We've got an integrator who is fitting out one customer's site, a big quarry with spoil heaps that need surveying and gas-checking every day. There's petrol on site but no mains anywhere near the landing pads, so they want a petrol-driven multirotor drone on skids, and 20 aircraft a year from us. It has to stay up for two hours with a 1.6 kg instrument. That instrument is fixed: up to 50 mm square and 120 mm tall, hung from four M4 bolts on a 36 mm square.

The pads are fenced, so everything that turns has to stay inside a 2.25 m circle. The shelter shelf limits height to 0.5 m. Crews walk it to the pad, so aim for 6.5 kg without fuel and instrument. The ground is rough, and 60 mm stones between the skids mustn't touch anything. Fully loaded at take-off I want at least 40% more lift available than it takes to hover, because the wind rolls over the quarry edge. They fly on dry days only, up to 35 °C, and it's dusty.

One person starts it by hand, and the rotors must stand still until they open it up. If the control signal or the onboard electrics fail, the engine has to stop by itself, and there must be a way to make it safe by hand on the ground. Their technician has ordinary hand tools and a bench, nothing more, so whatever gets knocked or worn must come off with those. How you build it and who makes the pieces is up to you.

---

**What two hours in the air asks for**

I count 7.5 kg for the empty aircraft, 1.8 kg of fuel and 1.6 kg of payload: 10.9 kg, or 107 N. Four rotors then carry 26.7 N each. Rotors of 800 mm sweep 0.50 m2, so the ideal hover power is 26.7 N x 4.7 m/s = 125 W each. At 60% rotor efficiency that is 0.84 kW in all, and about 0.95 kW at the engine. If a small two-stroke burns 0.7 kg/kWh, 1.8 kg lasts 2.7 hours.

The 40% reserve asks for 37.4 N a rotor. I size for 42 N and 1.5 N m at full power, and for short peaks of about 51 N and 2.0 N m on two rotors in a manoeuvre. The peaks are estimates.

The masts stand 602 mm from the centre, so the rotors span 2 x 602 + 800 = 2,004 mm and pass each other with 51 mm between tips. Rotors of 900 mm would save a ninth of the hover power, but with the same gap they span 2,245 mm, which leaves about 2 mm a side inside the fence.

**One engine, one rotor speed**

An engine with a generator and four electric motors would allow plain fixed blades. Through generator, controllers and motors at 0.90 x 0.95 x 0.88, the 1.57 kW at the rotors becomes 2.1 kW at the engine. A mechanical drive needs the 1.8 kW of a 26 cc two-stroke if it passes 87%. I choose the mechanical drive and accept its gears.

All rotors now turn at one speed, so lift and attitude must come from blade pitch. Neighbouring rotors turn opposite ways: in two tip gearboxes the mast's gear sits above the arm shaft, in the other two below.

**Taking the power to the corners**

A centrifugal clutch leaves the rotors still at idle. A 20-tooth steel pinion drives a 90-tooth acetal wheel, which brings 11,250 rpm down to 2,500. The mesh has 0.30 mm of backlash; a wheel 50 K warmer grows about 0.25 mm in radius and takes up 0.18 mm of it. At the peak its 12 mm wide teeth carry 6.7 / 0.045 = 149 N. That warm acetal bears this for long isn't shown: the tooth stress must be worked out, and the wheel widened or its material changed if it is too high. A roller clutch in the hub, good for 17.3 N m against a peak of 6.7, lets the rotors run on if the engine stops.

Two 9 mm toothed belts each drive two corner shafts. With both rotors of a belt at 2.0 N m the pull is 4.0 / 0.0255 = 157 N, or 1.05 kW of the 1.6 kW allowed.

Along the arms I compare a belt with a shaft. A belt on a 20 mm pulley would pull 200 N at 2.0 N m and squeeze the arm. An 8 x 1 mm aluminium tube carries the same torque at 29 MPa in its plain length. It floats 1 mm each way on hexagons, and a bearing on O-rings steadies its middle. Carburised mitre gears, module 1 with 20 teeth, turn the corner at both ends. They have little margin at full power, and I treat them as wear parts. A broken tooth drops the aircraft, so an endurance run must set their change interval or show that they must grow.

**Changing pitch on a spinning mast**

A servo pushes a rod, the rod rocks a forked lever, and the lever lifts a ring on a thin bearing. A bronze slider in that bearing carries the pitch plate, whose two links turn the blade grips. Fifteen degrees of pitch takes 4.7 mm of slide.

I estimate 0.55 N m to turn a pair of blades. That is 0.55 / 0.018 = 31 N at the ring, 31 x 26 / 21 = 38 N in the rod, and 38 x 0.008 = 0.30 N m at the servo, which is rated at 0.5 and peaks at 1. A 30 g blade with its centre near 238 mm pulls 490 N. A thrust bearing takes that, and the 3 mm blade bolt sees 35 MPa in double shear.

**A frame that keeps the gears in mesh**

Rubber mounts under the engine would let the pinion move against its wheel. So the clutch housing is screwed to both the bottom and middle plates, which take the shaking in their own planes, and the avionics ride on four silicone balls.

The plates are 1.5 mm 7075. The arms are 25 x 0.7 mm 6061 tube, clamped in root gearboxes and again in corner posts. A 51 N peak acts 380 mm beyond the post: 19.4 N m on 316 mm3 gives 61 MPa. Four 14 mm braces join the arm tips into a square.

**Fuel, payload and ground**

One tank would have to sit above the drive or among it. Two tanks of 1.2 litres fill the frame's sides instead. They lie in series, so the one that feeds the engine stays full to the last. With the other empty, 0.9 kg sits off to one side, and 0.7 N more or less on each rotor trims it out.

The payload hangs at the rear on a plate 235 mm above the ground. A 120 mm instrument clears the cross tie below it by 28 mm. Two bent hoops on 16 mm skids carry the aircraft, and ties keep their legs from spreading.

**Making twenty a year**

No piece justifies a mould. Plates are laser-cut, with their pilots bored or reamed afterwards. Gearcases are milled from the block; shafts and pulleys are turned. Tanks, covers and servo brackets are sintered in PA12, which suits hollow shapes but is porous, so each tank is sealed and lined inside with fuel-proof epoxy and leak-tested. Engine, blades, servos, links, mitre gears, belts and bearings are bought.

**Leads, hoses and stopping the engine**

A 7.4 V, 5 Ah pack feeds the servos at 6 V and the autopilot at 5 V. A relay grounds the magneto when the run signal or the supply drops. A toggle on the front cover does the same through its own lead. The pitch servos' leads are tied along the arms and enter through the top plate. A bare edge of 1.5 mm sheet would cut into a lead that shakes on it, so the small windows for leads have rubber edging all round. Four wider windows have a length of it where their leads pass, because full rings would run into the antenna, dampers, covers and gearboxes. The top plate's four outer corners, where the pitch servos' leads bend over the edge, are still bare and need a length each, as do the window edges that leads cross from above. Hoses run below the bottom plate, through a cock and a filter from each tank.

**Assembly and service**

The landing gear goes on the bottom plate first, then the power unit from below, then the finished belt deck from above, the arms, the tanks and the roof. Braces and blades come last.

The power unit drops out on eight screws, once the avionics tray and the engine's throttle rod, hoses and leads are off. With it and the tension rollers out, the belts leave through the bottom plate. A rotor unit pulls off its arm after its braces, pushrod and two screws.

**Check against the brief**

- Payload 1.6 kg on its bolts: met for room and fixing, with 28 mm free below and 4.5 mm holes on a 36 mm square. The exhaust blows rearwards 43 mm beside it; heating is to be tested.
- Surveying: open. The rear cross tie runs below the instrument, 19 mm behind its centre. The buyer must say where it looks; if the tie is in view, it has to move.
- Gas-checking: missed, because the exhaust's fumes can falsify the readings. A tailpipe must lead them away from the instrument, clear of the fuel hoses and the tank's vent valve. Where it ends and what steadies it on the shaking engine have to be worked out, then tested with the engine running.
- Two hours: to be tested. The pack allows 37 Wh / 2 h = 18 W; electronics take about 3 W, so busy servos could end a flight before the fuel does. Their draw must be measured, and the pack enlarged if it falls short, which adds weight.
- No mains at the pads: open. Nothing aboard charges the pack. Can the buyer charge packs elsewhere, or must a generator be added?
- 40% lift in reserve: 168 / 107 = 1.57 by estimate, or about 1.47 in the 6% thinner air of 35 °C; to be tested.
- 2.25 m circle: met, 2.00 m. Height 0.5 m: met, 0.41 m.
- 6.5 kg empty: missed. The count of about 7.5 kg is to be weighed. I see no cheap way to save 1 kg: will the buyer accept 7.5 kg?
- 60 mm stones: met between the feet, with 74 mm under the cross ties' ends and 70 mm under the leg collars, still 65 mm with the skids' foam pressed flat.
- Started by hand by one person: the engine has a recoil starter; to be tested. Rotors still at idle: to be tested for clutch drag.
- Automatic stop and hand switch: provided; to be tested. There is no rotor brake, so the rotors run on. The toggle is reached under them, so I give the transmitter a three-position switch: "off" drops the run signal and stops the engine from outside the fence, "start" holds the throttle at idle, and "fly" frees it. The operator starts the engine in "start" and leaves the fence before choosing "fly"; after that nobody goes in until the engine is off and the blades stand. This switch isn't in the model yet, and the autopilot must be set to drop the run signal when the radio link fails.
- 35 °C and dust: to be tested. The radial ball bearings are shielded, but the belts lie behind open windows. Heat at the clutch bearings is a doubt.
- Hand tools: met for blades, rotor units, belts and engine, and for the skids, which hang on two screws each. For worn mitre gears it is to be tested: their pins must be driven out at the bench, and some shafts drawn from pressed bearings.
- Twenty a year: not shown. The processes suit it, but the hours for 160 gearcases and 40 lined tanks a year must be worked out and quoted.

Other weak spots: the lower corner-shaft bearings have an estimated life of only about 1,000 hours, still to be tested; the pinion shaft is pushed through both its bearings, which can dent them if the fit is tight, so an easier fit or another order of assembly must be settled; and the grip threads and landing-gear bolt holes need a load test.

**Gears, fumes and weight still unsolved**

The model that follows has the muffler's straight outlet, without the tailpipe, those bare edges under leads, and gears and a battery pack that are still unproven. The tailpipe, remaining edging, transmitter switch, pinion shaft's fit, gear interval, acetal wheel, servo draw and the buyer's answers on weight, charging and the instrument's view hold up its release.

design.py (build123d, millimetres) builds the pieces and their assembly, and ends with product, the parts list, where each made piece names the folder of its shop programs. Its other words: bodies: what moves as one, the first standing still; joins: how the copies of a body hold; joints: a tree, each at 0 in the pose drawn; loops: pins that close a linkage; couples: gears, screws, belts and cables; cables: drawn only; order: each copy with the way it comes from, and how far; show: about six seconds of the product at work; yearly: how many are made in a year; spec: the ratings, loads, sizes and flows of such a product; drives: what moves each axis; tools: tool points with their payload; balances: it walks, flies, swims or balances. Part 1 of 4:

FILE: design.py
"""Petrol-driven quadrotor with collective pitch, on skids."""

import functools
import math

from build123d import *


# ---------------------------------------------------------------- layout
ARM_HEIGHT = 320  # skids' underside to the arm axes; heights in the airframe count from these axes
MAST_R = 602  # centre to each mast
OUTPUT_R = 89  # centre to each output shaft
ROTOR_Z = 80
ROTOR_D = 800
HOVER_PITCH = 8
PITCH_LIMIT = 15
HAND = (1, -1, 1, -1)  # 1: the rotor turns anticlockwise, seen from above
BLADE_TEETH = (1, 5, -3, 4)  # how far each rotor stands off its arm, in teeth of its gear
EDGE = 0.3  # lead-in on turned pieces and bores
TIGHT = 0.01  # an N7 seat is so much under its bearing
COARSE = {2.5: 0.45, 3: 0.5, 4: 0.7, 5: 0.8, 6: 1}
CLEAR = {2.5: 2.7, 3: 3.4, 4: 4.5, 5: 5.5}
PILOT = 2.3  # for 2.9 mm tapping screws
DRILL_POINT = 140
BEARINGS = {"685": (5, 11, 5), "686": (6, 13, 5), "688": (8, 16, 5), "698": (8, 19, 6), "6700": (10, 15, 4), "6900": (10, 22, 6)}
SHIM = 0.5
SHAFT_D, SHAFT_BORE = 8, 4.5  # pinion shaft, output shafts and masts

# ---------------------------------------------------------------- centre frame
FRAME_HALF, FRAME_CORNER = 172, 28
PLATE = 1.5
ROOF, SHELF, FLOOR = 23, -23, -59.5  # under the top plate, on the middle plate, on the bottom plate
TOP, BELLY = ROOF + PLATE, FLOOR - PLATE
SHELF_SIZE = (172, 204)
WINDOW_R, WINDOW_TO = 6, 163  # all windows in the plates
POST_R, POST_T, POST_W, POST_SCREW_Y, POST_GAP = 219, 6, 40, 16, 0.15
POST_POCKET, POST_POCKET_Z, POST_WEB = (34, 32), -32, 1
PILLARS = [(side * x, y) for side in (-1, 1) for x, y in ((52, 96), (70, 0), (40, -96))]
COVER_HALF, COVER_WALL, COVER_SCREWS = 138, 1, [(x, -166.5) for x in (-100, 100)]
SWITCH_X, SWITCH_PAD = 88, (24, 3)
TANK_INNER, TANK_HALF, TANK_SETBACK, TANK_WALL = 95, 134, 25, 1.5  # 1.2 litres each
TANK_SCREWS, TANK_OUTLET, TANK_INLET = [(167, -60), (167, 60)], (148, -16), (150, 100)  # the ports lie well outboard of the muffler
PORT_THREAD, PORT_D, PORT_H, INSERT_D, STANDPIPE, STANDPIPE_GAP = 6, 13, 8, 8, (7, 4), 2
BAFFLE_Y, BAFFLE_T, BAFFLE_H, BAFFLE_RIB, BAFFLE_HOLE = 42, 1, 30, 6, 4
COCK_L, NIPPLE_L, LEVEL_SWITCH, LEVEL_Z = 23, 14, (20, 7), -32  # the switch warns with 0.4 litres left
FILLER, FILLER_D, FILLER_H, FILLER_THREAD, FILLER_PITCH = (112, -62), 26, 9, 20, 1.5
FILLER_SPIGOT, FILLER_FLANGE, SEAL_SEAT = (23, 6), (28, 1.5), (23.7, 1.15)  # diameter and depth
BOX, BOX_Y, BOX_WALL, BOX_SKIRT = (90, 70, 63), -90, 1, 2.5
DAMPERS, DAMPER_H, DAMPER_NECK, TRAY_T = [(x, y) for x in (-33, 33) for y in (-23, 23)], 8, 7, 2
BOX_SCREW_Z = 7  # above the tray's underside
BATTERY, BATTERY_Y, BATTERY_SCREWS = (139, 47, 25.1), 134, [(0, -27.5), (0, 27.5)]  # the largest 2S hard case of the ROAR rules
BATTERY_PLAY, BATTERY_PAD, PAD_SQUEEZE = 0.5, (120, 12, 2), 0.6
PAYLOAD_Y, PAYLOAD_HALF, PAYLOAD_DROP, PAYLOAD_SCREW, PAYLOAD_HOLE = 132, 35, 22, 30, 18  # the load bolts on with four M4 on a 36 mm square
BOARD, BOARD_Y, BOARD_LIFT = (90, 44, 1.6), -135, 8
BOARD_HOLES = [(x, y) for x in (-40, 40) for y in (-17, 17)]
SOCKETS = {"J1+": (-38, 2.5), "J1-": (-38, -2.5), "J2": (26, 17), "J3": (-13, 17), "J4": (0, 17), "J5": (13, 17), "J6": (-26, 17), "J7": (-8, -17), "J8": (39, 2)}
REGULATOR, REGULATOR_AT = (70, 30, 10), (-100, -140)
ANTENNA_R = 122

# ---------------------------------------------------------------- engine, reduction and belt decks
MODULE, PINION_TEETH, GEAR_TEETH, BACKLASH = 1, 20, 90, 0.08
GEAR_BACKLASH = 0.22  # the acetal wheel grows as it warms
ENGINE_Y = -MODULE * (PINION_TEETH + GEAR_TEETH) / 2
GEAR_W, GEAR_WEB, GEAR_RECESS, GEAR_HOLE, GEAR_HOLE_R = 12, 4, 74, 10, 31.5
GEAR_PILOT, GEAR_SCREW_R, MAGNET_R, MAGNET, SENSOR_L = 30, 22, 24, (4, 3), 20
FREEWHEEL, FREEWHEEL_TIGHT, FREEWHEEL_FLOAT = (14, 20, 26), 0.03, 0.2  # HFL1426 in an R6 seat; its rollers run on the hardened shaft
PINION_W, PINION_HUB, PINION_PIN_Z = 14, 7, -10.5
BLOCK_PILOT, BLOCK_SCREW_R = 25, 16
NECK_D, NECK_H, BELL_H, BELL_D, BELL_SCREW_R, ENGINE_SCREW_R = 23, 46.5, 28, 66, 25, 39  # the pinion passes through the neck's hole
BELL_PILOT, NECK_FLANGE, NECK_FLANGE_T, NECK_SCREW_R = 38, 37, 4, 15  # the flange passes through the pilot's hole
NECK_SEAT = SHELF - PLATE - BELLY  # the housing is screwed to both plates, which take the engine's shaking in their own planes
ENGINE_FLANGE, ENGINE_EAR = 88, 16
BELL_HOLE, BELL_HOLE_R, BELL_VENT, BELL_VENT_Z = 10, 25.5, 10, -15
BELL_PORT, DRUM_Z, DRUM_PIN = 6, -6, -4  # below the bottom plate; the pin below the drum's top
CYLINDER_Z, CYLINDER_Y, THROTTLE_X, THROTTLE_Y, THROTTLE_TRAVEL = -62, 62, -58, 81, 75  # from the engine's flange
BRACKET_SCREWS = [(-70, 28), (-86, 28)]
FILTER_X, FILTER_D, FILTER_L, FILTER_BAR = 46, 18, 56, (11, 3)
CLIP_Y, CLIP_SCREW_X, CLIP_BOLT_X, CLIP_H, CLIP_T, CLIP_TAB = -38, 8, 30, 9, 2, 1.6
FILTER_Y = CLIP_Y - FILTER_BAR[1] - CLIP_T - FILTER_D / 2
BELT_PITCH, PULLEY_TEETH, BELT_W, BELT_BACK = 5, 32, 9, 1.7  # HTD 475-5M
PULLEY_D = PULLEY_TEETH * BELT_PITCH / math.pi - 1.14
GROOVE_R, GROOVE_DEPTH, GROOVE_FLARE, GROOVE_TIP = 1.6, 2.2, 6, 0.48  # the HTD 5M groove
PULLEY_W, PULLEY_HUB, FLANGE_D, FLANGE_T = 10, 6, 53.5, 1
PULLEY_RIM, PULLEY_WEB, DRIVE_BOSS, OUTPUT_BOSS = 42, 2, 18, 14
PULLEY_HOLE, PULLEY_HOLE_R = 9, 15
DECK_Z = -41  # midway between the two belts
DECK_HALF = PULLEY_HUB / 2 + PULLEY_W
KEY_W, KEY_L, KEY_DEPTH, KEYWAY_TO, KEY_Z = 3, 22, 1.8, 6.3, DECK_Z + 5  # DIN 6885 A
IDLER_D, IDLER_W, IDLER_LIP, IDLER_BASE, IDLER_TRAVEL = 30, 10 + SHIM, 1.5, 4, 8
IDLER_ALONG, IDLER_ASIDE = 48, 20.7  # from the main shaft, along an arm and across it: on the belt's slack span
IDLER_HOLE, IDLER_HOLE_R = 4.5, 11.5

# ---------------------------------------------------------------- mitre gearboxes, at both ends of each arm
MITRE_TEETH, MITRE_FRONT, MITRE_BACK, MITRE_HUB, MITRE_PIN = 20, 7.5, 16, 15, 13.5  # from the crossing of the axes
SEAT = MITRE_BACK + SHIM
SEAT_END = SEAT + 5
CASE, CASE_BOTTOM, CAP_T, CASE_ROOM, CASE_THROAT, CASE_SCREW = 29, -20, 3, 23, 22.5, 11
CASE_FOOT, CASE_ROUND, CASE_SHOULDER, CASE_BOSS = -13, 26, 18, 20
CAP_PILOT = 22  # locates a root gearbox in the middle plate
CLAMP_D, CLAMP_END, CLAMP_EARS, CLAMP_SLIT, SLIT_START, CLAMP_SCREW = 28, 42, 13, 2.5, 20, (35, -17)
EARS_START = 30  # where the clamp's ears begin
LOCK_X, LOCK_PAD = 29, 6
CARTRIDGE_L, CARTRIDGE_FLANGE, CARTRIDGE_GROOVE, CARTRIDGE_LAND = 25, 3, (15.5, 5.5, 9.5), 15.5
STUB_END, HEX_START, HEX_FLATS, TORQUE_START = 50, 42.5, 5, 55
SOCKET_L, SOCKET_DEPTH, SOCKET_MOUTH, SOCKET_PLAY, SOCKET_SPIGOT, SOCKET_PIN_Z = 11.5, 7.5, 6.2, 0.05, (6.05, 12), 6  # the tube floats 1 mm each way

# ---------------------------------------------------------------- arms and braces
TUBE_D, TUBE_WALL = 25, 0.7
TUBE_SEAT = (23.7, 14)  # both ends are bored for the cartridges
TUBE_START = SEAT + CARTRIDGE_FLANGE
TUBE_L = MAST_R - OUTPUT_R - 2 * TUBE_START
TORQUE_D, TORQUE_SEAT, TORQUE_L = 8, (6.1, 13), MAST_R - OUTPUT_R - 2 * TORQUE_START
CARRIER_L, CARRIER_RINGS, CARRIER_GROOVE = 10, (2.5, 7.5), 21
BRACE_D, BRACE_WALL, BRACE_L, BRACE_FLAT, FLAT_HOLE = 14, 0.5, 790, 20, 8  # the braces ring at 65 Hz, clear of the rotors' 42 and 83
EAR_R, EAR_W = (MAST_R * math.sqrt(2) - BRACE_L) / 2 + FLAT_HOLE, 14

# ---------------------------------------------------------------- rotor head
MAST_TOP, HUB_BOTTOM, HUB_D, HUB_HALF, HUB_BOLT_Z = 73, 60.5, 12, 10, 66.5
HUB_SLIT, HUB_SLIT_TOP, GUIDE_PIN, GUIDE_X = 2.6, 72.5, (2.5, 18), 8  # the slit lets the bolt close the hub on the mast, and guides the pitch plate's pin
SPINDLE_D, HUB_WAIST, HEAD_RUBBER, RUBBER_SQUEEZE = 5, 6, (9, 4), 0.2  # the spindle teeters and floats in two rubbers
NUT_START, NUT_FLATS, NUT_BORE, GRIP_THREAD, GRIP_PITCH = 11, 13, 6, 12, 1
GRIP_START, GRIP_D, GRIP_FLATS, GRIP_BORE, GRIP_ROOM = 17, 14.5, 12, 11.02, (7.5, 39)
THRUST_X, THRUST_W, THRUST_WASHER = 24, 4.5, 1.3
OUTER_X = THRUST_X + THRUST_W + SHIM
SPINDLE_HALF = OUTER_X + BEARINGS["685"][2]
FORK_X, FORK_FILLET, BLADE_X, GRIP_END = 40.5, 1, 50, 57
BLADE_BOLT, BLADE_SHANK, BLADE_HOLE = 18, 11, 3.03
HORN_R, HORN_D, HORN_END = 18, 6, 21
CHORD, LEADING, THICKNESS, TRAILING_T = 35, 10, 0.13, 0.8
ROOT_T, ROOT_HALF, ROOT_END, ROOT_FLAT, ROOT_BLEND, TIP_R = 5, 8, -8, 12, 50, 20  # the root of a 350 mm model blade: 5 thick, for an M3 bolt
BLADE_L = ROTOR_D / 2 - BLADE_X
LINK_L, ROD_L, BALL_D, BALL_L, EYE_D, EYE_T, EYE_L = 28, 64, 5.5, 5.5, 8, 3, 11.5
PIVOT_D, PIVOT_L, PIVOT_THREAD, PIVOT_HOLE = 3, 3.2, 3, 3.03
SLIDER_D, SLIDER_BOSS, SLIDER_PLAY = 10, 11.6, 0.07
RING_Z, RING_D, RING_H, RING_HALF, RING_BOSS, RING_SEAT, RING_LIP = 39, 19, 6, 12, 6, 15.03, 13.5  # the seat leaves room for retaining compound
RACE_HALF = BEARINGS["6700"][2] / 2
YOKE_Z, YOKE_T, YOKE_H, YOKE_HUB = ROTOR_Z - LINK_L, 4, 5, 13.5
LEVER_X, LEVER_BELL, LEVER_EYE, LEVER_BRIDGE, LEVER_SLOT, LEVER_T, BELL_W = 26, 21, 7, (6.5, 10.5), 1.5, 3, 6.5
LUG_W, LUG_T, LUG_TOP = 8, 4.5, RING_Z + 3
CHEEK = RING_HALF + (PIVOT_L - LEVER_T) / 2
SERVO_X, SERVO_Z, SERVO_HORN = LEVER_X + ROD_L, 26, 8
SERVO, SERVO_SHAFT, SERVO_NOSE, SERVO_TABS, SERVO_TAB_T = (40, 20, 36), 10, 6, -16.5, 2.5  # standard servo: 40 x 20, holes 48 x 10
SERVO_HOLES = [(SERVO_SHAFT + x, y) for x in (-24, 24) for y in (-5, 5)]
SERVO_POST, MOUNT_D, MOUNT_L, MOUNT_EARS, MOUNT_SCREW_Z = (7.7, 10), 30, 16, (-10, 4), -17.5
MOUNT_DOG, DOG_L = 3.1, 8
MOUNT_BOSS = TUBE_D / 2 - TUBE_WALL + DOG_L  # the dog screw ends flush with the arm's bore
LEAD_D, TIE_STATIONS = 3, (205, 255, 305)  # the servo's lead is tied on so far from the mast

# ---------------------------------------------------------------- landing gear
SKID_X, SKID_RUN, SKID_BEND, SKID_RISE, SKID_TIP, SLEEVE_D = 225, 255, 100, 30, 32, 26
LEG_D, LEG_WALL, LEG_Y, LEG_SPLAY, LEG_BEND = 16, 0.8, 135, 21, 50
FOOT_D, FOOT_TOE, FOOT_FLOOR, FOOT_TOP, FOOT_BORE = 18, 3, 18, 82, 16.25  # along the leg, from the skid's axis
KNOT, COLLAR_D, COLLAR_H, COLLAR_FLATS = 74, 23, 16, 22
SKID_BUSH_D, SKID_BUSH_BORE, SKID_BUSH_END = 6.4, 4.2, -8.1
TIE_D, TIE_WALL, TIE_FLAT = 10, 0.6, 22
SADDLE_X, SADDLE_T, SADDLE_W, SADDLE_FLOOR, SADDLE_SCREW_Y, SADDLE_GAP = 80, 7, 29, 11, 11, 0.15


def sin(degrees):
    return math.sin(math.radians(degrees))


def cos(degrees):
    return math.cos(math.radians(degrees))


HOOP_Z = ARM_HEIGHT + BELLY - SADDLE_FLOOR
LEG_L = (HOOP_Z - SLEEVE_D / 2) / cos(LEG_SPLAY)  # skid's axis to the corner of the hoop
HOOP_TANGENT = LEG_BEND * sin(45 - LEG_SPLAY / 2) / cos(45 - LEG_SPLAY / 2)
HOOP_RUN = SKID_X - LEG_L * sin(LEG_SPLAY) - HOOP_TANGENT
LEG_RUN = LEG_L - HOOP_TANGENT - FOOT_FLOOR
TIE_L = 2 * (SKID_X - KNOT * sin(LEG_SPLAY) + FLAT_HOLE)


# ================================================================ features that many pieces share
def polar(r, angle):
    return r * cos(angle), r * sin(angle)


def around(r, count, start=0):
    return [polar(r, start + 360 * i / count) for i in range(count)]


def swung(points, angle):
    return [(x * cos(angle) - y * sin(angle), x * sin(angle) + y * cos(angle)) for x, y in points]


def shifted(points, dx, dy):
    return [(x + dx, y + dy) for x, y in points]


def facing(at, way):
    return Location(Plane(at, z_dir=way))


def barrel(d, start, end, mode=Mode.ADD):
    run = Vector(end) - Vector(start)
    with Locations(facing(start, run)):
        Cylinder(d / 2, run.length, align=(Align.CENTER, Align.CENTER, Align.MIN), mode=mode)


def bore(d, start, end):
    barrel(d, start, end, Mode.SUBTRACT)


def block(xs, ys, zs, mode=Mode.ADD):
    with Locations((min(xs), min(ys), min(zs))):
        Box(abs(xs[1] - xs[0]), abs(ys[1] - ys[0]), abs(zs[1] - zs[0]), align=Align.MIN, mode=mode)


def holes(d, points, z0, z1):
    if points:
        with Locations(*[(x, y, (z0 + z1) / 2) for x, y in points]):
            Cylinder(d / 2, abs(z1 - z0), mode=Mode.SUBTRACT)


def point_of(d):
    return d / 2 * cos(DRILL_POINT / 2) / sin(DRILL_POINT / 2)


def core_of(size):
    return round(size - COARSE[size], 2)


def blind(d, at, way, depth, drill, deeper):
    """A hole finished to d and depth, in a drilled hole that goes a little deeper and ends in the drill's point."""
    end = depth + deeper
    cut = [(0, 0), (d / 2, 0), (d / 2, depth), (drill / 2, depth), (drill / 2, end), (0, end + point_of(drill))]
    add(facing(at, way) * Solid.revolve(Face(Wire.make_polygon([(r, 0, z) for r, z in cut])), 360, Axis.Z), mode=Mode.SUBTRACT)


def tapped(size, at, way, depth):
    blind(size, at, way, depth, core_of(size), 3 * COARSE[size])


def lead_in(d, at, way):
    with Locations(facing(at, way)):
        Cone(d / 2 + EDGE, d / 2 - EDGE, 2 * EDGE, align=(Align.CENTER, Align.CENTER, Align.MIN), mode=Mode.SUBTRACT)


def profile(start, outside, inside=(), edge=EDGE):
    """Outer and inner contour (r, z) of a turned piece, from steps (diameter, up to z), with every outside corner broken."""
    chains = []
    for steps in (outside, inside or [(0, outside[-1][1])]):
        z, chain = start, []
        for d, to in steps:
            chain += [(d / 2, z), (d / 2, to)]
            z = to
        chains.append(chain)
    loop, cut = chains[0] + chains[1][::-1], ([], [])
    for i, p in enumerate(loop):
        a, p, b = Vector(loop[i - 1]), Vector(p), Vector(loop[(i + 1) % len(loop)])
        c = min(edge, 0.3 * (p - a).length, 0.3 * (b - p).length)
        corner = [p + (q - p).normalized() * c for q in (a, b)] if c and p.X and (p - a).cross(b - p).Z > 0 else [p]
        cut[i >= len(chains[0])].extend((q.X, q.Y) for q in corner)
    return cut[0], cut[1][::-1]


def hollow_shaft(start, end):
    return profile(start, [(SHAFT_D, end)], [(SHAFT_BORE, end)])


def half_section(contours):
    with BuildSketch(Plane.XZ) as section:
        Polygon(*contours[0], *contours[1][::-1], align=None)
    return section.sketch


def turned(contours):
    with BuildPart() as piece:
        revolve(half_section(contours), Axis.Z)
    return piece.part


def rounded(corners, radius):
    with BuildSketch() as outline:
        make_face(Wire.make_polygon(corners).edges())
        fillet(outline.vertices(), radius)
    face = outline.sketch.face()
    return face if face.normal_at().Z > 0 else -face


def oblong(x0, x1, y0, y1):
    return [(x0, y0), (x1, y0), (x1, y1), (x0, y1)]


def tooth_flank(teeth, backlash):
    """Radius and half tooth angle at the root, on the way and at the tip of an involute tooth."""
    pitch = MODULE * teeth / 2
    base, root, tip = pitch * cos(20), pitch - 1.25 * MODULE, pitch + MODULE
    roll = lambda r: math.sqrt(max(r / base, 1) ** 2 - 1)
    involute = lambda r: math.degrees(roll(r) - math.atan(roll(r)))
    half = math.degrees((math.pi * MODULE / 2 - backlash) / (2 * pitch)) + involute(pitch)
    low = max(root, base)
    return [(r, half - involute(r)) for r in (root, low, (low + tip) / 2, tip)]


def toothed(teeth, flank, z=0):
    """The outline of a gear, its first tooth on +x."""
    edges = []
    for i in range(teeth):
        at = 360 * i / teeth
        up, down = ([Vector(*polar(r, at + side * a), z) for r, a in flank] for side in (-1, 1))
        edges += [Edge.make_three_point_arc(*up[1:]), Edge.make_line(up[3], down[3]), Edge.make_three_point_arc(*down[:0:-1])]
        edges += [Edge.make_line(*side[:2]) for side in (up, down) if (side[0] - side[1]).length > 1e-6]
        edges.append(Edge.make_line(down[0], Vector(*polar(flank[0][0], at + 360 / teeth - flank[0][1]), z)))
    return Face(Wire(edges))


def pulley_outline():
    """A pulley's teeth, the first groove on +x."""
    foot = Vector(polar(GROOVE_R, 90 + GROOVE_FLARE))
    mouth = foot + Vector(polar(GROOVE_DEPTH, GROOVE_FLARE))
    with BuildSketch() as groove:
        with BuildLine():
            Polyline(foot, mouth, (mouth.X, -mouth.Y), (foot.X, -foot.Y))
            ThreePointArc(foot, (-GROOVE_R, 0), (foot.X, -foot.Y))
        make_face()
    with BuildSketch() as teeth:
        Circle(PULLEY_D / 2)
        with PolarLocations(PULLEY_D / 2 - GROOVE_DEPTH + GROOVE_R, PULLEY_TEETH):
            add(groove.sketch, mode=Mode.SUBTRACT)
        fillet([v for v in teeth.vertices() if math.hypot(v.X, v.Y) > PULLEY_D / 2 - 0.01], GROOVE_TIP)
    return teeth.sketch


def hexagon(flats, z):
    with BuildSketch(Plane.XY.offset(z)) as outline:
        RegularPolygon(flats / 2, 6, major_radius=False)
    return outline.sketch


def ring(outer, inner, plane):
    with BuildSketch(plane) as section:
        Circle(outer / 2)
        Circle(inner / 2, mode=Mode.SUBTRACT)
    return section.sketch


def flat_ended_tube(d, wall, length, flat):
    """A tube along x, its ends pressed shut against its underside and pierced for M4."""
    wide, blend = math.pi * (d - wall) / 2 + wall, 1.2 * d
    def outlines(w, h, x, z):
        corner = (w - h) / 2 or 0.01
        a, b, c, e = [(x, sy * corner, z + sz * h / 2) for sy, sz in ((-1, -1), (1, -1), (1, 1), (-1, 1))]
        return Face(Wire([Edge.make_line(a, b), Edge.make_three_point_arc(b, (x, corner + h / 2, z), c),
                          Edge.make_line(c, e), Edge.make_three_point_arc(e, (x, -corner - h / 2, z), a)]))
    with BuildPart() as tube:
        start, z = length / 2 - flat - blend, wall - d / 2
        for less, mode in ((0, Mode.ADD), (2 * wall - 0.02, Mode.SUBTRACT)):
            stations = [(0, d, d, 0), (start, d, d, 0), (start + blend, wide, 2 * wall, z)] + [(length / 2, wide, 2 * wall, z)] * (not less)
            loft([outlines(w - less, h - less, x, up) for x, w, h, up in stations], ruled=True, mode=mode)
        holes(CLEAR[4], [(length / 2 - FLAT_HOLE, 0)], -d, d)
        mirror(about=Plane.YZ)
    return tube.part


# ================================================================ centre frame
CASE_SCREWS = [(x, y) for x in (-CASE_SCREW, CASE_SCREW) for y in (-CASE_SCREW, CASE_SCREW)]
ARM_ANGLES = [45 + 90 * k for k in range(4)]
ROOT_SCREWS = [p for a in ARM_ANGLES for p in swung(shifted(CASE_SCREWS, OUTPUT_R, 0), a)]
ROOF_SCREWS = [p for a in ARM_ANGLES for p in swung(shifted(CASE_SCREWS[2:], OUTPUT_R, 0), a)]
POST_SCREWS = [p for a in ARM_ANGLES for p in swung([(POST_R, -POST_SCREW_Y), (POST_R, POST_SCREW_Y)], a)]
BLOCK_SCREWS = around(BLOCK_SCREW_R, 3, 90)
GEAR_SCREWS = around(GEAR_SCREW_R, 4, 45)
BELL_SCREWS, ENGINE_SCREWS = around(BELL_SCREW_R, 4, 90), around(ENGINE_SCREW_R, 4, 45)
NECK_SCREWS = around(NECK_SCREW_R, 2, 30) + around(NECK_SCREW_R, 2, -30)
BELL_HOLES = around(BELL_HOLE_R, 4, 30) + around(BELL_HOLE_R, 4, 60)
IDLER_AT = swung([(IDLER_ALONG, IDLER_ASIDE)], -45)[0]
PAYLOAD_POSTS = [(x, y) for x in (-PAYLOAD_SCREW, PAYLOAD_SCREW) for y in (-PAYLOAD_SCREW, PAYLOAD_SCREW)]
ROOF_WAY, FLOOR_WAY = oblong(-58, -32, -158, -126), oblong(48, 70, -159, -100)  # edged windows for the leads
BESIDE_GEAR = [(24, -8), (66, -50), (86, -50), (86, 50), (66, 50), (24, 8)]
LINED = {  # wider windows of the top plate that leads pass, and the xs and ys within which edging lines them
    "Battery edging": ([(83, 94), (WINDOW_TO - 11, WINDOW_TO), (11 - WINDOW_TO, WINDOW_TO), (-83, 94)], (-110, -60), (85, 125)),
    "Servo edging": ([(41, -94), (41, -WINDOW_TO), (WINDOW_TO - 11, -WINDOW_TO), (83, -94)], (60, 140), (-155, -88)),
    "Autopilot edging": (oblong(-25, 25, -WINDOW_TO, -96), (-30, 30), (-170, -121)),
    "Level edging": (swung(BESIDE_GEAR, 180), (-58, -18), (-44, 12)),
}
SADDLES = [(x, y) for y in (-LEG_Y, LEG_Y) for x in (-SADDLE_X, SADDLE_X)]
SADDLE_SCREWS = [(x, y + dy) for x, y in SADDLES for dy in (-SADDLE_SCREW_Y, SADDLE_SCREW_Y)]


def both(points):
    return [*points, *swung(points, 180)]


def mirrored(points):
    return [(-x, y) for x, y in points]


def frame_outline():
    side = [(FRAME_HALF, FRAME_CORNER - FRAME_HALF), (FRAME_HALF, FRAME_HALF - FRAME_CORNER)]
    return rounded([p for a in (0, 90, 180, 270) for p in swung(side, a)], 3)


def plate(outline, windows, round_holes, slots, thickness):
    with BuildPart() as sheet:
        faces = [rounded(w, WINDOW_R) for w in windows]
        with BuildSketch() as flat:
            add(outline)
            for face in faces:
                add(face, mode=Mode.SUBTRACT)
            for d, points in round_holes:
                with Locations(*points):
                    Circle(d / 2, mode=Mode.SUBTRACT)
            for at in slots:
                with Locations(at):
                    SlotCenterToCenter(IDLER_TRAVEL, CLEAR[4], rotation=45, mode=Mode.SUBTRACT)
        extrude(flat.sketch, thickness)
    return sheet.part


def make_top_plate():
    rim, corner = WINDOW_TO, WINDOW_TO - 11
    over_tank = [(94, 83), (rim, corner), (rim, -corner), (130, -119), (130, -44), (94, -44)]
    windows = [swung(w, a) for a in (0, 180) for w in (over_tank, [(92, -81), (124, -81), (124, -113)])]
    windows += [BESIDE_GEAR, *(lined[0] for lined in LINED.values()), [(-16, 32), (16, 32), (50, 66), (50, 86), (-50, 86), (-50, 66)]]
    windows += [oblong(-80, -41, -118, -94), ROOF_WAY, oblong(-120, -68, -rim, -133)]
    windows += [[(-24, -88), (24, -88), (24, -66), (32, -50), (0, -20), (-32, -50), (-24, -66)]]  # over the screws of the power unit
    return plate(frame_outline(), windows, [
        (CLEAR[3], ROOF_SCREWS + POST_SCREWS + BLOCK_SCREWS + both(COVER_SCREWS)), (BLOCK_PILOT, [(0, 0)]),
        (FILLER_D + 0.5, both([FILLER])), (DAMPER_NECK, shifted(DAMPERS, 0, BOX_Y)),
        (CLEAR[5], [(0, MAGNET_R), polar(ANTENNA_R, 45)])], [], PLATE)


def make_middle_plate():
    x, y = (v / 2 for v in SHELF_SIZE)
    corner = [(x, 58), (x, 70), (56, y)]
    half = [(px, -py) for px, py in corner[::-1]] + [(76, -36), (76, 36)] + corner
    by_neck = oblong(21, 38, -80, -46)
    windows = [[(-10, 26), (10, 26), (39, 55), (39, 92), (-39, 92), (-39, 55)], by_neck, mirrored(by_neck),
               [(24, -6), (63, -6), (63, 39), (53, 39), (24, 8)], [(-24, -8), (-53, -39), (-63, -39), (-63, 39), (-53, 39), (-24, 8)]]
    return plate(rounded(both(half), 4), windows, [
        (CLEAR[3], ROOT_SCREWS + BLOCK_SCREWS + PILLARS + shifted(NECK_SCREWS, 0, ENGINE_Y)), (BLOCK_PILOT, [(0, 0)]), (NECK_D, [(0, ENGINE_Y)]),
        (CAP_PILOT, around(OUTPUT_R, 4, 45)), (8.5, shifted(BELL_SCREWS[::2], 0, ENGINE_Y))], [IDLER_AT], PLATE)


def make_bottom_plate():
    rim = WINDOW_TO
    under_tank = [(99, 5), (rim, 5), (rim, rim - 14), (99, 85)]
    windows = [under_tank, [(x, -y) for x, y in under_tank], oblong(7, 68, 108, 156), FLOOR_WAY, oblong(40, 88, -80, -10)]
    windows += [[(92, side * 110), (rim - 18, side * rim), (92, side * rim)] for side in (-1, 1)]
    windows += [mirrored(w) for w in windows] + [oblong(-32, 32, -rim, -104)]
    windows += [[(-22, -18), (22, -18), (32, 20), (32, 86), (-32, 86), (-32, 20)],  # the belts come off through these, under the pulleys
                oblong(40, 88, 10, 86), oblong(-88, -40, 36, 86)]
    return plate(frame_outline(), windows, [
        (CLEAR[3], POST_SCREWS + PILLARS + SADDLE_SCREWS + BRACKET_SCREWS + both(COVER_SCREWS) + both(TANK_SCREWS) + shifted(BATTERY_SCREWS, 0, BATTERY_Y)),
        (CLEAR[4], shifted(BELL_SCREWS, 0, ENGINE_Y)), (BELL_PILOT, [(0, ENGINE_Y)]),
        (CLEAR[3], shifted(BOARD_HOLES, 0, BOARD_Y) + shifted(PAYLOAD_POSTS, 0, PAYLOAD_Y))], swung([IDLER_AT], 180), PLATE)


def make_payload_plate():  # its waist leaves the battery's screws free
    half, waist = PAYLOAD_HALF, PAYLOAD_HOLE + 4
    side = [(half, -half), (half, 10 - half), (waist, -12), (waist, 12), (half, half - 10)]
    bolts = [(x, y) for x in (-PAYLOAD_HOLE, PAYLOAD_HOLE) for y in (-PAYLOAD_HOLE, PAYLOAD_HOLE)]
    outline = rounded([p for a in (0, 90, 180, 270) for p in swung(side, a)], 4)
    return plate(outline, [], [(CLEAR[3], PAYLOAD_POSTS), (CLEAR[4], bolts)], [], PLATE)


def make_corner_post():
    with BuildPart() as post:
        block((-POST_T / 2, POST_T / 2), (-POST_W / 2, POST_W / 2), (FLOOR, -POST_GAP))
        bore(TUBE_D, (-POST_T, 0, 0), (POST_T, 0, 0))
        with BuildSketch(Plane.YZ.offset(-POST_T / 2)):
            with Locations((0, POST_POCKET_Z)):
                RectangleRounded(*POST_POCKET, 4)
        extrude(amount=POST_T - POST_WEB, mode=Mode.SUBTRACT)
        for y in (-POST_SCREW_Y, POST_SCREW_Y):
            tapped(3, (0, y, -POST_GAP), (0, 0, -1), 7)
            tapped(3, (0, y, FLOOR), (0, 0, 1), 7.5)
    return post.part


def make_post_cap():
    with BuildPart() as cap:
        block((-POST_T / 2, POST_T / 2), (-POST_W / 2, POST_W / 2), (POST_GAP, ROOF))
        bore(TUBE_D, (-POST_T, 0, 0), (POST_T, 0, 0))
        holes(CLEAR[3], [(0, -POST_SCREW_Y), (0, POST_SCREW_Y)], 0, ROOF)
    return cap.part


def make_bay_cover():
    face, back = -FRAME_HALF, COVER_WALL - FRAME_HALF
    with BuildPart() as cover:
        block((-COVER_HALF, COVER_HALF), (face, face + 5), (FLOOR, ROOF))
        block((COVER_WALL - COVER_HALF, COVER_HALF - COVER_WALL), (back, face + 5), (FLOOR + COVER_WALL, ROOF - COVER_WALL), Mode.SUBTRACT)
        for x, y in COVER_SCREWS:
            for z, way in ((FLOOR, 1), (ROOF, -1)):
                block((x - 3.5, x + 3.5), (back, y + 3.5), (z, z + 11 * way))
                holes(PILOT, [(x, y)], z, z + 11 * way)
        barrel(SWITCH_PAD[0], (SWITCH_X, face, 0), (SWITCH_X, face + SWITCH_PAD[1], 0))
        bore(6.4, (SWITCH_X, face, 0), (SWITCH_X, face + SWITCH_PAD[1], 0))
    return cover.part


def make_tank():  # sealed and lined inside with fuel-proof epoxy, which also bonds neck and inserts and closes the lining round them
    def plan(inset):
        x0, x1, y, slant = TANK_INNER + inset, FRAME_HALF - inset, TANK_HALF - inset, TANK_SETBACK + inset * math.sqrt(2)
        return rounded([(x0, slant - x0), (y + slant, -y), (x1, -y), (x1, y), (y + slant, y), (x0, x0 - slant)], 5 - inset)
    outer, inner, low, high = plan(0), plan(TANK_WALL), FLOOR + TANK_WALL, ROOF - TANK_WALL
    with BuildPart() as tank:
        extrude(Pos(0, 0, FLOOR) * outer, ROOF - FLOOR)
        extrude(Pos(0, 0, low) * inner, high - low, mode=Mode.SUBTRACT)
        barrel(FILLER_FLANGE[0] + 2, (*FILLER, ROOF), (*FILLER, ROOF - FILLER_SPIGOT[1]))
        for d, deep in (FILLER_SPIGOT, FILLER_FLANGE):
            holes(d + 0.2, [FILLER], ROOF - deep, ROOF)
        with BuildSketch(Plane.XZ.offset(-BAFFLE_Y), Plane.XZ.offset(BAFFLE_Y)):  # two bulkheads stiffen the walls and keep fuel round the outlet
            middle, wide = (TANK_INNER + FRAME_HALF) / 2, FRAME_HALF - TANK_INNER - 2 * TANK_WALL
            with Locations((middle, low)):
                Rectangle(wide, high - low, align=(Align.CENTER, Align.MIN))
                with GridLocations(wide - 2 * BAFFLE_RIB, 0, 2, 1):
                    Rectangle(BAFFLE_HOLE, 2 * BAFFLE_HOLE, mode=Mode.SUBTRACT)
            with Locations((middle, low + BAFFLE_H)):
                RectangleRounded(wide - 2 * BAFFLE_RIB, high - low - BAFFLE_H - BAFFLE_RIB, 8, align=(Align.CENTER, Align.MIN), mode=Mode.SUBTRACT)
        extrude(amount=BAFFLE_T / 2, both=True)
        barrel(STANDPIPE[0], (*TANK_INLET, FLOOR), (*TANK_INLET, high - STANDPIPE_GAP))
        for at in (TANK_OUTLET, TANK_INLET):
            with Locations((*at, FLOOR - PORT_H)):
                Cone(PORT_D / 2, PORT_D / 2 + 2, PORT_H, align=(Align.CENTER, Align.CENTER, Align.MIN))
            holes(STANDPIPE[1], [at], FLOOR, high)
            holes(INSERT_D + 0.2, [at], FLOOR - PORT_H, FLOOR)
        for x, y in TANK_SCREWS:
            barrel(7, (x, y, FLOOR), (x, y, FLOOR + 11))
        holes(PILOT, TANK_SCREWS, FLOOR, FLOOR + 9)
    return tank.part


FILLER_NECK = profile(-FILLER_SPIGOT[1], [(FILLER_SPIGOT[0], -FILLER_FLANGE[1]), (FILLER_FLANGE[0], 0), (FILLER_D, FILLER_H)], [(FILLER_THREAD, FILLER_H - SEAL_SEAT[1]), (SEAL_SEAT[0], FILLER_H)], 0.2)
CAP_TIP, CAP_RELIEF, CAP_HEAD, CAP_HOLLOW = -10, (18, -3.8, -0.8), (27, 7), (14, 4.5)  # the head seats on the neck's rim and shuts the tank
FILLER_CAP = ([(FILLER_THREAD / 2 - 0.5, CAP_TIP), (FILLER_THREAD / 2, CAP_TIP + 0.5), (FILLER_THREAD / 2, CAP_RELIEF[1]), (CAP_RELIEF[0] / 2, CAP_RELIEF[1]),
               (CAP_RELIEF[0] / 2, CAP_RELIEF[2]), (FILLER_THREAD / 2, CAP_RELIEF[2]), (FILLER_THREAD / 2, 0), *profile(0, [CAP_HEAD])[0]],
              profile(CAP_TIP, [CAP_HEAD], [CAP_HOLLOW, (0, CAP_HEAD[1])])[1])


def make_filler_neck():  # sealed into the tank with resin; the top plate bears on its flange
    return turned(FILLER_NECK)


def make_filler_cap():
    return turned(FILLER_CAP)


def make_avionics_tray():
    x, y = BOX[0] / 2 - BOX_WALL, BOX[1] / 2 - BOX_WALL - 0.3
    outline = rounded(oblong(0.3 - x, x - 0.3, -y, y), 4)
    with BuildPart() as tray:
        extrude(outline, TRAY_T)
        holes(DAMPER_NECK, DAMPERS, 0, TRAY_T)
        for side in (-1, 1):
            block((side * x, side * (x - 9)), (-4, 4), (0, BOX_SCREW_Z + 4))
            bore(PILOT, (side * x, 0, BOX_SCREW_Z), (side * (x - 9), 0, BOX_SCREW_Z))
    return tray.part


def make_avionics_hood():
    x, y, screw_z = BOX[0] / 2, BOX[1] / 2, DAMPER_H + BOX_SCREW_Z - BOX_SKIRT
    outline = rounded(oblong(-x, x, -y, y), 5)
    with BuildPart() as hood:
        extrude(outline, BOX[2])
        fillet(hood.edges().group_by(Axis.Z)[-1], 3)
        offset(amount=-BOX_WALL, openings=hood.faces().sort_by(Axis.Z)[0])
        bore(CLEAR[3], (-x, 0, screw_z), (x, 0, screw_z))
        with BuildSketch(Plane.XZ):  # the leads leave here, front and back
            SlotOverall(48, 20, rotation=90)
        extrude(amount=y, both=True, mode=Mode.SUBTRACT)
    return hood.part


def make_battery_holder():
    x, y, z = BATTERY[0] / 2 + BATTERY_PLAY, BATTERY[1] / 2 + BATTERY_PLAY, BATTERY[2] + BATTERY_PAD[2] - PAD_SQUEEZE
    with BuildPart() as holder:
        block((-x - 2, x + 2), (-7, 7), (0, z + 2))
        for at in (-50, 50):
            block((at - 4, at + 4), (-y - 2, y + 2), (10, z + 2))
        block((-4, 4), (BATTERY_SCREWS[0][1] - 3.5, BATTERY_SCREWS[1][1] + 3.5), (0, z + 2))
        block((-x, x), (-y, y), (0, z), Mode.SUBTRACT)
        holes(PILOT, BATTERY_SCREWS, 0, z + 2)
    return holder.part


def make_servo_board():
    with BuildPart() as board:
        with BuildSketch():
            Rectangle(*BOARD[:2])
            with Locations(*BOARD_HOLES):
                Circle(1.6, mode=Mode.SUBTRACT)
        extrude(amount=BOARD[2])
    return board.part


# ================================================================ clutch, reduction and belt decks
CLUTCH_HOUSING = profile(-BELL_H - 2, [(BELL_D, -BELL_H), (ENGINE_FLANGE, 4 - BELL_H), (BELL_D, 0), (BELL_PILOT - 0.05, PLATE + 0.5),
                                       (NECK_D, NECK_SEAT - NECK_FLANGE_T), (NECK_FLANGE, NECK_SEAT), (NECK_D - 0.03, NECK_H)],
                         [(BELL_D - 4, DRUM_Z), (16 - TIGHT, DRUM_Z + 5), (14, NECK_H - 5), (16 - TIGHT, NECK_H)])
PINION_BLANK = profile(-PINION_W / 2 - PINION_HUB, [(16, -PINION_W / 2), (MODULE * (PINION_TEETH + 2), PINION_W / 2)], [(SHAFT_D, PINION_W / 2)])
PINION_SHAFT = hollow_shaft(BELLY + DRUM_Z - 9, PINION_W / 2)
FREEWHEEL_HALF = FREEWHEEL[2] / 2
RACEWAY_HALF = FREEWHEEL_HALF + FREEWHEEL_FLOAT
GEAR_HUB = profile(-FREEWHEEL_HALF, [(GEAR_PILOT, -7), (52, -GEAR_WEB / 2), (GEAR_PILOT - 0.04, FREEWHEEL_HALF)], [(FREEWHEEL[1] - FREEWHEEL_TIGHT, FREEWHEEL_HALF)])
BEARING_BLOCK = profile(-6, [(39, 0), (BLOCK_PILOT - 0.03, PLATE)], [(22 - TIGHT, 0), (19, PLATE)])
MAIN_SHAFT = profile(DECK_Z - DECK_HALF + 0.5, [(10, -RACEWAY_HALF), (FREEWHEEL[0], RACEWAY_HALF), (10, ROOF - 0.5)])
MAIN_SPACER = profile(RACEWAY_HALF, [(24, RACEWAY_HALF + 1.2), (13, ROOF - 6)], [(10.1, ROOF - 6)])  # the gear's hub floats between two of these
DRIVE_PULLEY = profile(-DECK_HALF, [(PULLEY_D, -PULLEY_HUB / 2), (FLANGE_D, PULLEY_HUB / 2), (PULLEY_D, DECK_HALF), (13.5, SHELF - DECK_Z)], [(10.02, SHELF - DECK_Z)])
OUTPUT_PULLEY = profile(-4.5, [(OUTPUT_BOSS, PULLEY_HUB / 2), (PULLEY_D, DECK_HALF), (FLANGE_D, DECK_HALF + FLANGE_T)], [(8.02, DECK_HALF + FLANGE_T)])
IDLER_STUD = profile(EDGE, [(8, IDLER_BASE + IDLER_W), (10.4, IDLER_BASE + IDLER_W + 1.5)], [(4, IDLER_BASE + IDLER_W + 1.5)])  # its head draws both bearings onto the spacer
IDLER_SPACER = profile(0, [(14, IDLER_BASE - SHIM), (10, IDLER_BASE)], [(8.1, IDLER_BASE)], 0.15)
IDLER_ROLLER = profile(-IDLER_LIP, [(IDLER_D, IDLER_W + IDLER_LIP)], [(16 - TIGHT, 5), (14, 5 + SHIM), (16 - TIGHT, IDLER_W + IDLER_LIP)])
PULLEY_HOLES, IDLER_HOLES = around(PULLEY_HOLE_R, 6, 30), around(IDLER_HOLE_R, 10)
HUB_HOLES = (7, around(20.5, 4, 20) + around(20.5, 4, 70))  # lightening holes: diameter and places


def engine_ears():
    with BuildSketch() as ears:
        Circle(BELL_D / 2 + 0.5)
        for angle in (45, 135):
            Rectangle(ENGINE_FLANGE + 2, ENGINE_EAR, rotation=angle)
        fillet([v for v in ears.vertices() if math.hypot(v.X, v.Y) < ENGINE_SCREW_R], 5.5)
    return ears.sketch


def make_clutch_housing():
    ears = engine_ears()
    with BuildPart() as housing:
        revolve(half_section(CLUTCH_HOUSING), Axis.Z)
        with BuildSketch(Plane.XY.offset(-BELL_H)):  # the flange is cut away between its four ears
            Circle(ENGINE_FLANGE)
            add(ears, mode=Mode.SUBTRACT)
        extrude(amount=4, mode=Mode.SUBTRACT)
        holes(3, NECK_SCREWS, NECK_SEAT - NECK_FLANGE_T, NECK_SEAT)
        holes(4, BELL_SCREWS, DRUM_Z, 0)
        holes(BELL_HOLE, BELL_HOLES, DRUM_Z, 0)
        holes(CLEAR[5], ENGINE_SCREWS, -BELL_H, 4 - BELL_H)
        bore(BELL_VENT, (0, -BELL_D, BELL_VENT_Z), (0, BELL_D, BELL_VENT_Z))
        bore(BELL_PORT, (-BELL_D, 0, DRUM_Z + DRUM_PIN), (BELL_D, 0, DRUM_Z + DRUM_PIN))  # for the drum's pin
    return housing.part


def pinned(contours, pins):
    """A turned piece with reamed cross holes (diameter, height) along x."""
    with BuildPart() as piece:
        revolve(half_section(contours), Axis.Z)
        for d, z in pins:
            bore(d, (-10, 0, z), (10, 0, z))
    return piece.part


PINION_SHAFT_PINS = [(3, BELLY + DRUM_Z + DRUM_PIN), (3, PINION_PIN_Z)]


def make_pinion_shaft():
    return pinned(PINION_SHAFT, PINION_SHAFT_PINS)


def make_pinion():
    with BuildPart() as pinion:
        extrude(toothed(PINION_TEETH, tooth_flank(PINION_TEETH, BACKLASH), -PINION_W / 2), PINION_W, dir=(0, 0, 1))
        barrel(16, (0, 0, -PINION_W / 2 - PINION_HUB), (0, 0, -PINION_W / 2))
        revolve(half_section(PINION_BLANK), Axis.Z, mode=Mode.INTERSECT)
        bore(3, (-10, 0, PINION_PIN_Z), (10, 0, PINION_PIN_Z))
    return pinion.part


GEAR_HOLES, MAGNET_AT, MAGNET_SEAT = around(GEAR_HOLE_R, 12, 15), (0, -MAGNET_R), (MAGNET[0] + 0.1, MAGNET[1] + 0.1)


def make_main_gear():
    with BuildPart() as gear:
        barrel(GEAR_RECESS + 4, (0, 0, -GEAR_W / 2), (0, 0, GEAR_W / 2))
        for side in (-1, 1):
            holes(GEAR_RECESS, [(0, 0)], side * GEAR_WEB / 2, side * GEAR_W / 2)
        for d, points in ((GEAR_PILOT, [(0, 0)]), (GEAR_HOLE, GEAR_HOLES), (CLEAR[3], GEAR_SCREWS)):
            holes(d, points, -GEAR_WEB, GEAR_WEB)
        rim = Face(toothed(GEAR_TEETH, tooth_flank(GEAR_TEETH, GEAR_BACKLASH)).outer_wire(), [Wire.make_circle(GEAR_RECESS / 2 + 1)])
        extrude(rim, GEAR_W / 2, both=True)
        holes(MAGNET_SEAT[0], [MAGNET_AT], -GEAR_WEB / 2, MAGNET_SEAT[1] - GEAR_WEB / 2)  # the hub's flange shuts the magnet in
    return gear.part


def make_gear_hub():
    with BuildPart() as hub:
        revolve(half_section(GEAR_HUB), Axis.Z)
        holes(3, GEAR_SCREWS, -7, -GEAR_WEB / 2)
        holes(*HUB_HOLES, -7, -GEAR_WEB / 2)
    return hub.part


def make_bearing_block():
    with BuildPart() as housing:
        revolve(half_section(BEARING_BLOCK), Axis.Z)
        holes(3, BLOCK_SCREWS, -6, 0)
    return housing.part

def make_main_shaft():
    with BuildPart() as shaft:
        revolve(half_section(MAIN_SHAFT), Axis.Z)
        with BuildSketch(Plane.YZ.offset(5)):
            with Locations((0, KEY_Z)):
                SlotOverall(KEY_L, KEY_W, rotation=90)
        extrude(amount=-KEY_DEPTH, mode=Mode.SUBTRACT)
        tapped(4, (0, 0, MAIN_SHAFT[0][0][1]), (0, 0, 1), 8.5)
        tapped(4, (0, 0, MAIN_SHAFT[0][-1][1]), (0, 0, -1), 8.5)
    return shaft.part


def make_main_spacer():
    return turned(MAIN_SPACER)


def pulley_row(teeth, z):
    with BuildSketch(Plane.XY.offset(z)) as grooves:
        Circle(FLANGE_D / 2)
        add(teeth, mode=Mode.SUBTRACT)
    return grooves.sketch


def make_drive_pulley():
    teeth = pulley_outline()
    with BuildPart() as pulley:
        revolve(half_section(DRIVE_PULLEY), Axis.Z)
        for side in (-1, 1):
            extrude(pulley_row(teeth, side * DECK_HALF), -side * PULLEY_W, mode=Mode.SUBTRACT)
            extrude(ring(PULLEY_RIM, DRIVE_BOSS, Plane.XY.offset(side * DECK_HALF)), side * (PULLEY_WEB - DECK_HALF), mode=Mode.SUBTRACT)
        holes(PULLEY_HOLE, PULLEY_HOLES, -PULLEY_WEB, PULLEY_WEB)
        block((0, KEYWAY_TO), (-KEY_W / 2, KEY_W / 2), (-DECK_HALF, SHELF - DECK_Z), Mode.SUBTRACT)
    return pulley.part


def make_output_pulley():
    teeth = pulley_outline()
    with BuildPart() as pulley:
        revolve(half_section(OUTPUT_PULLEY), Axis.Z)
        extrude(pulley_row(teeth, PULLEY_HUB / 2), PULLEY_W, mode=Mode.SUBTRACT)
        extrude(ring(PULLEY_RIM, OUTPUT_BOSS, Plane.XY.offset(PULLEY_HUB / 2 + PULLEY_WEB)), PULLEY_W, mode=Mode.SUBTRACT)
        holes(PULLEY_HOLE, PULLEY_HOLES, PULLEY_HUB / 2, DECK_HALF)
        bore(3, (-10, 0, 0), (10, 0, 0))
    return pulley.part


def make_idler_stud():
    return turned(IDLER_STUD)


def make_idler_spacer():
    return turned(IDLER_SPACER)


def make_idler_roller():
    with BuildPart() as roller:
        revolve(half_section(IDLER_ROLLER), Axis.Z)
        holes(IDLER_HOLE, IDLER_HOLES, -IDLER_LIP, IDLER_W + IDLER_LIP)
    return roller.part


def servo_posts():
    """Two posts behind a servo's tabs, in the servo's own frame."""
    for side in (-1, 1):
        x = SERVO_SHAFT + side * (SERVO[0] / 2 + 0.3)
        block((x, x + side * SERVO_POST[0]), (-SERVO[1] / 2, SERVO[1] / 2 + 1), (SERVO_TABS - SERVO_POST[1], SERVO_TABS))
    holes(PILOT, SERVO_HOLES, SERVO_TABS - SERVO_POST[1], SERVO_TABS)


ENGINE = Pos(0, ENGINE_Y, BELLY - BELL_H)
THROTTLE_SERVO = ENGINE * Location(Plane((THROTTLE_X, THROTTLE_Y + BALL_L, CYLINDER_Z + ROD_L), x_dir=(-1, 0, 0), z_dir=(0, -1, 0)))


def make_throttle_bracket():
    roof = THROTTLE_SERVO.position.Z - BELLY
    reach = SERVO[0] / 2 + 0.3 + SERVO_POST[0]
    with BuildPart() as bracket:
        servo_posts()
        block((SERVO_SHAFT - reach, SERVO_SHAFT + reach), (roof, -SERVO[1] / 2), (SERVO_TABS - SERVO_POST[1], SERVO_TABS))
        block((SERVO_SHAFT - reach + SERVO_POST[0], SERVO_SHAFT + reach - SERVO_POST[0]), (roof + 3, 0), (SERVO_TABS - SERVO_POST[1], SERVO_TABS), Mode.SUBTRACT)
        for x, y in BRACKET_SCREWS:
            at = (THROTTLE_SERVO.inverse() * Pos(x, y, BELLY)).position
            block((at.X - 4, at.X + 4), (roof, roof + 9), (SERVO_TABS - 1, at.Z + 4))
            bore(PILOT, at, at + Vector(0, 9, 0))
    return bracket.part


def make_filter_bracket():
    with BuildPart() as bar:
        with BuildSketch():
            SlotCenterToCenter(2 * CLIP_BOLT_X, FILTER_BAR[0])
            for x, size in ((CLIP_SCREW_X, 3), (CLIP_BOLT_X, 4)):
                with Locations((-x, 0), (x, 0)):
                    Circle(CLEAR[size] / 2, mode=Mode.SUBTRACT)
        extrude(amount=FILTER_BAR[1])
    return bar.part


# ================================================================ gearboxes and arms
def gear_case(lugs):
    """The upright shaft stands on z, the arm leaves along +x through a slit clamp."""
    seat, half = BEARINGS["688"][1], CASE / 2
    with BuildPart() as case:
        with BuildSketch(Plane.XY.offset(CASE_BOTTOM)):
            Rectangle(CASE, CASE)
        extrude(amount=CASE_FOOT - CASE_BOTTOM)
        fillet(case.edges().filter_by(Axis.Z).group_by(Axis.X)[0], half - CASE_SCREW)
        with BuildSketch(Plane.XY.offset(CASE_FOOT)):
            Circle(CASE_ROUND / 2)
            Polygon((0, -CASE_ROUND / 2), (half / 2, -half), (half, -half), (half, half), (half / 2, half), (0, CASE_ROUND / 2), align=None)
        extrude(amount=(CASE_SHOULDER if lugs else ROOF) - CASE_FOOT)
        barrel(CASE_BOSS, (0, 0, CASE_SHOULDER), (0, 0, ROOF))
        with BuildSketch(Plane.YZ.offset(half)) as clamp:
            Circle(CLAMP_D / 2)
            Polygon(*both([polar(CLAMP_D / 2, -30), (half, -LOCK_PAD / 2), (half, LOCK_PAD / 2), polar(CLAMP_D / 2, 30)]), align=None)
            Rectangle(CLAMP_EARS, -CASE_BOTTOM, align=(Align.CENTER, Align.MAX))
            fillet([v for v in clamp.vertices() if abs(abs(v.X) - CLAMP_EARS / 2) < 1e-6 and v.Y > CASE_BOTTOM + 1], 3.1)
        extrude(amount=CLAMP_END - half)
        block((half, EARS_START), (-half, half), (CASE_BOTTOM, -CLAMP_D / 2), Mode.SUBTRACT)
        if lugs:
            with BuildSketch(Plane.YZ.offset(half)):
                side = [(half, LOCK_PAD / 2), (RING_HALF, RING_HALF), (RING_HALF, LUG_TOP)]
                Polygon(*side, *[(-y, z) for y, z in side[::-1]], align=None)
                SlotCenterPoint((0, LUG_TOP), (0, ROOF), 2 * (RING_HALF - LUG_T), mode=Mode.SUBTRACT)
            extrude(amount=LEVER_X + LUG_W / 2 - half)
            block((half, LEVER_X - LUG_W / 2), (-half, half), (CASE_SHOULDER, LUG_TOP), Mode.SUBTRACT)
            bore(2.5, (LEVER_X, -half, RING_Z), (LEVER_X, half, RING_Z))
        for d, z0, z1 in ((CASE_ROOM, CASE_BOTTOM, SEAT), (seat - TIGHT, SEAT, SEAT_END), (seat - 2, SEAT_END, ROOF)):
            holes(d, [(0, 0)], z0, z1)
        bore(CASE_THROAT, (4, 0, 0), (SEAT, 0, 0))
        bore(TUBE_D, (SEAT, 0, 0), (CLAMP_END, 0, 0))
        with BuildSketch(Plane.XY.offset(CASE_BOTTOM)):
            with Locations((CLAMP_END, 0)):
                SlotCenterToCenter(2 * (CLAMP_END - SLIT_START), CLAMP_SLIT)
        extrude(amount=9, mode=Mode.SUBTRACT)
        x, z = CLAMP_SCREW
        bore(CLEAR[3], (x, 0, z), (x, CLAMP_EARS / 2, z))
        bore(3, (x, 0, z), (x, -CLAMP_EARS / 2, z))
        bore(CLEAR[3], (LOCK_X, 0, 0), (LOCK_X, half, 0))
        holes(3, CASE_SCREWS[:2], CASE_BOTTOM, CASE_FOOT)
        for at in CASE_SCREWS[2:]:
            tapped(3, (*at, CASE_BOTTOM), (0, 0, 1), 7)
            if not lugs:
                tapped(3, (*at, ROOF), (0, 0, -1), 7.5)
        lead_in(CASE_ROOM, (0, 0, CASE_BOTTOM), (0, 0, 1))
        lead_in(seat, (0, 0, SEAT), (0, 0, 1))
        lead_in(TUBE_D, (CLAMP_END, 0, 0), (-1, 0, 0))
    return case.part


def make_root_case():
    return gear_case(False)


def make_tip_case():
    return gear_case(True)


BRACE_EARS = [polar(EAR_R, a) for a in (-45, 45)]
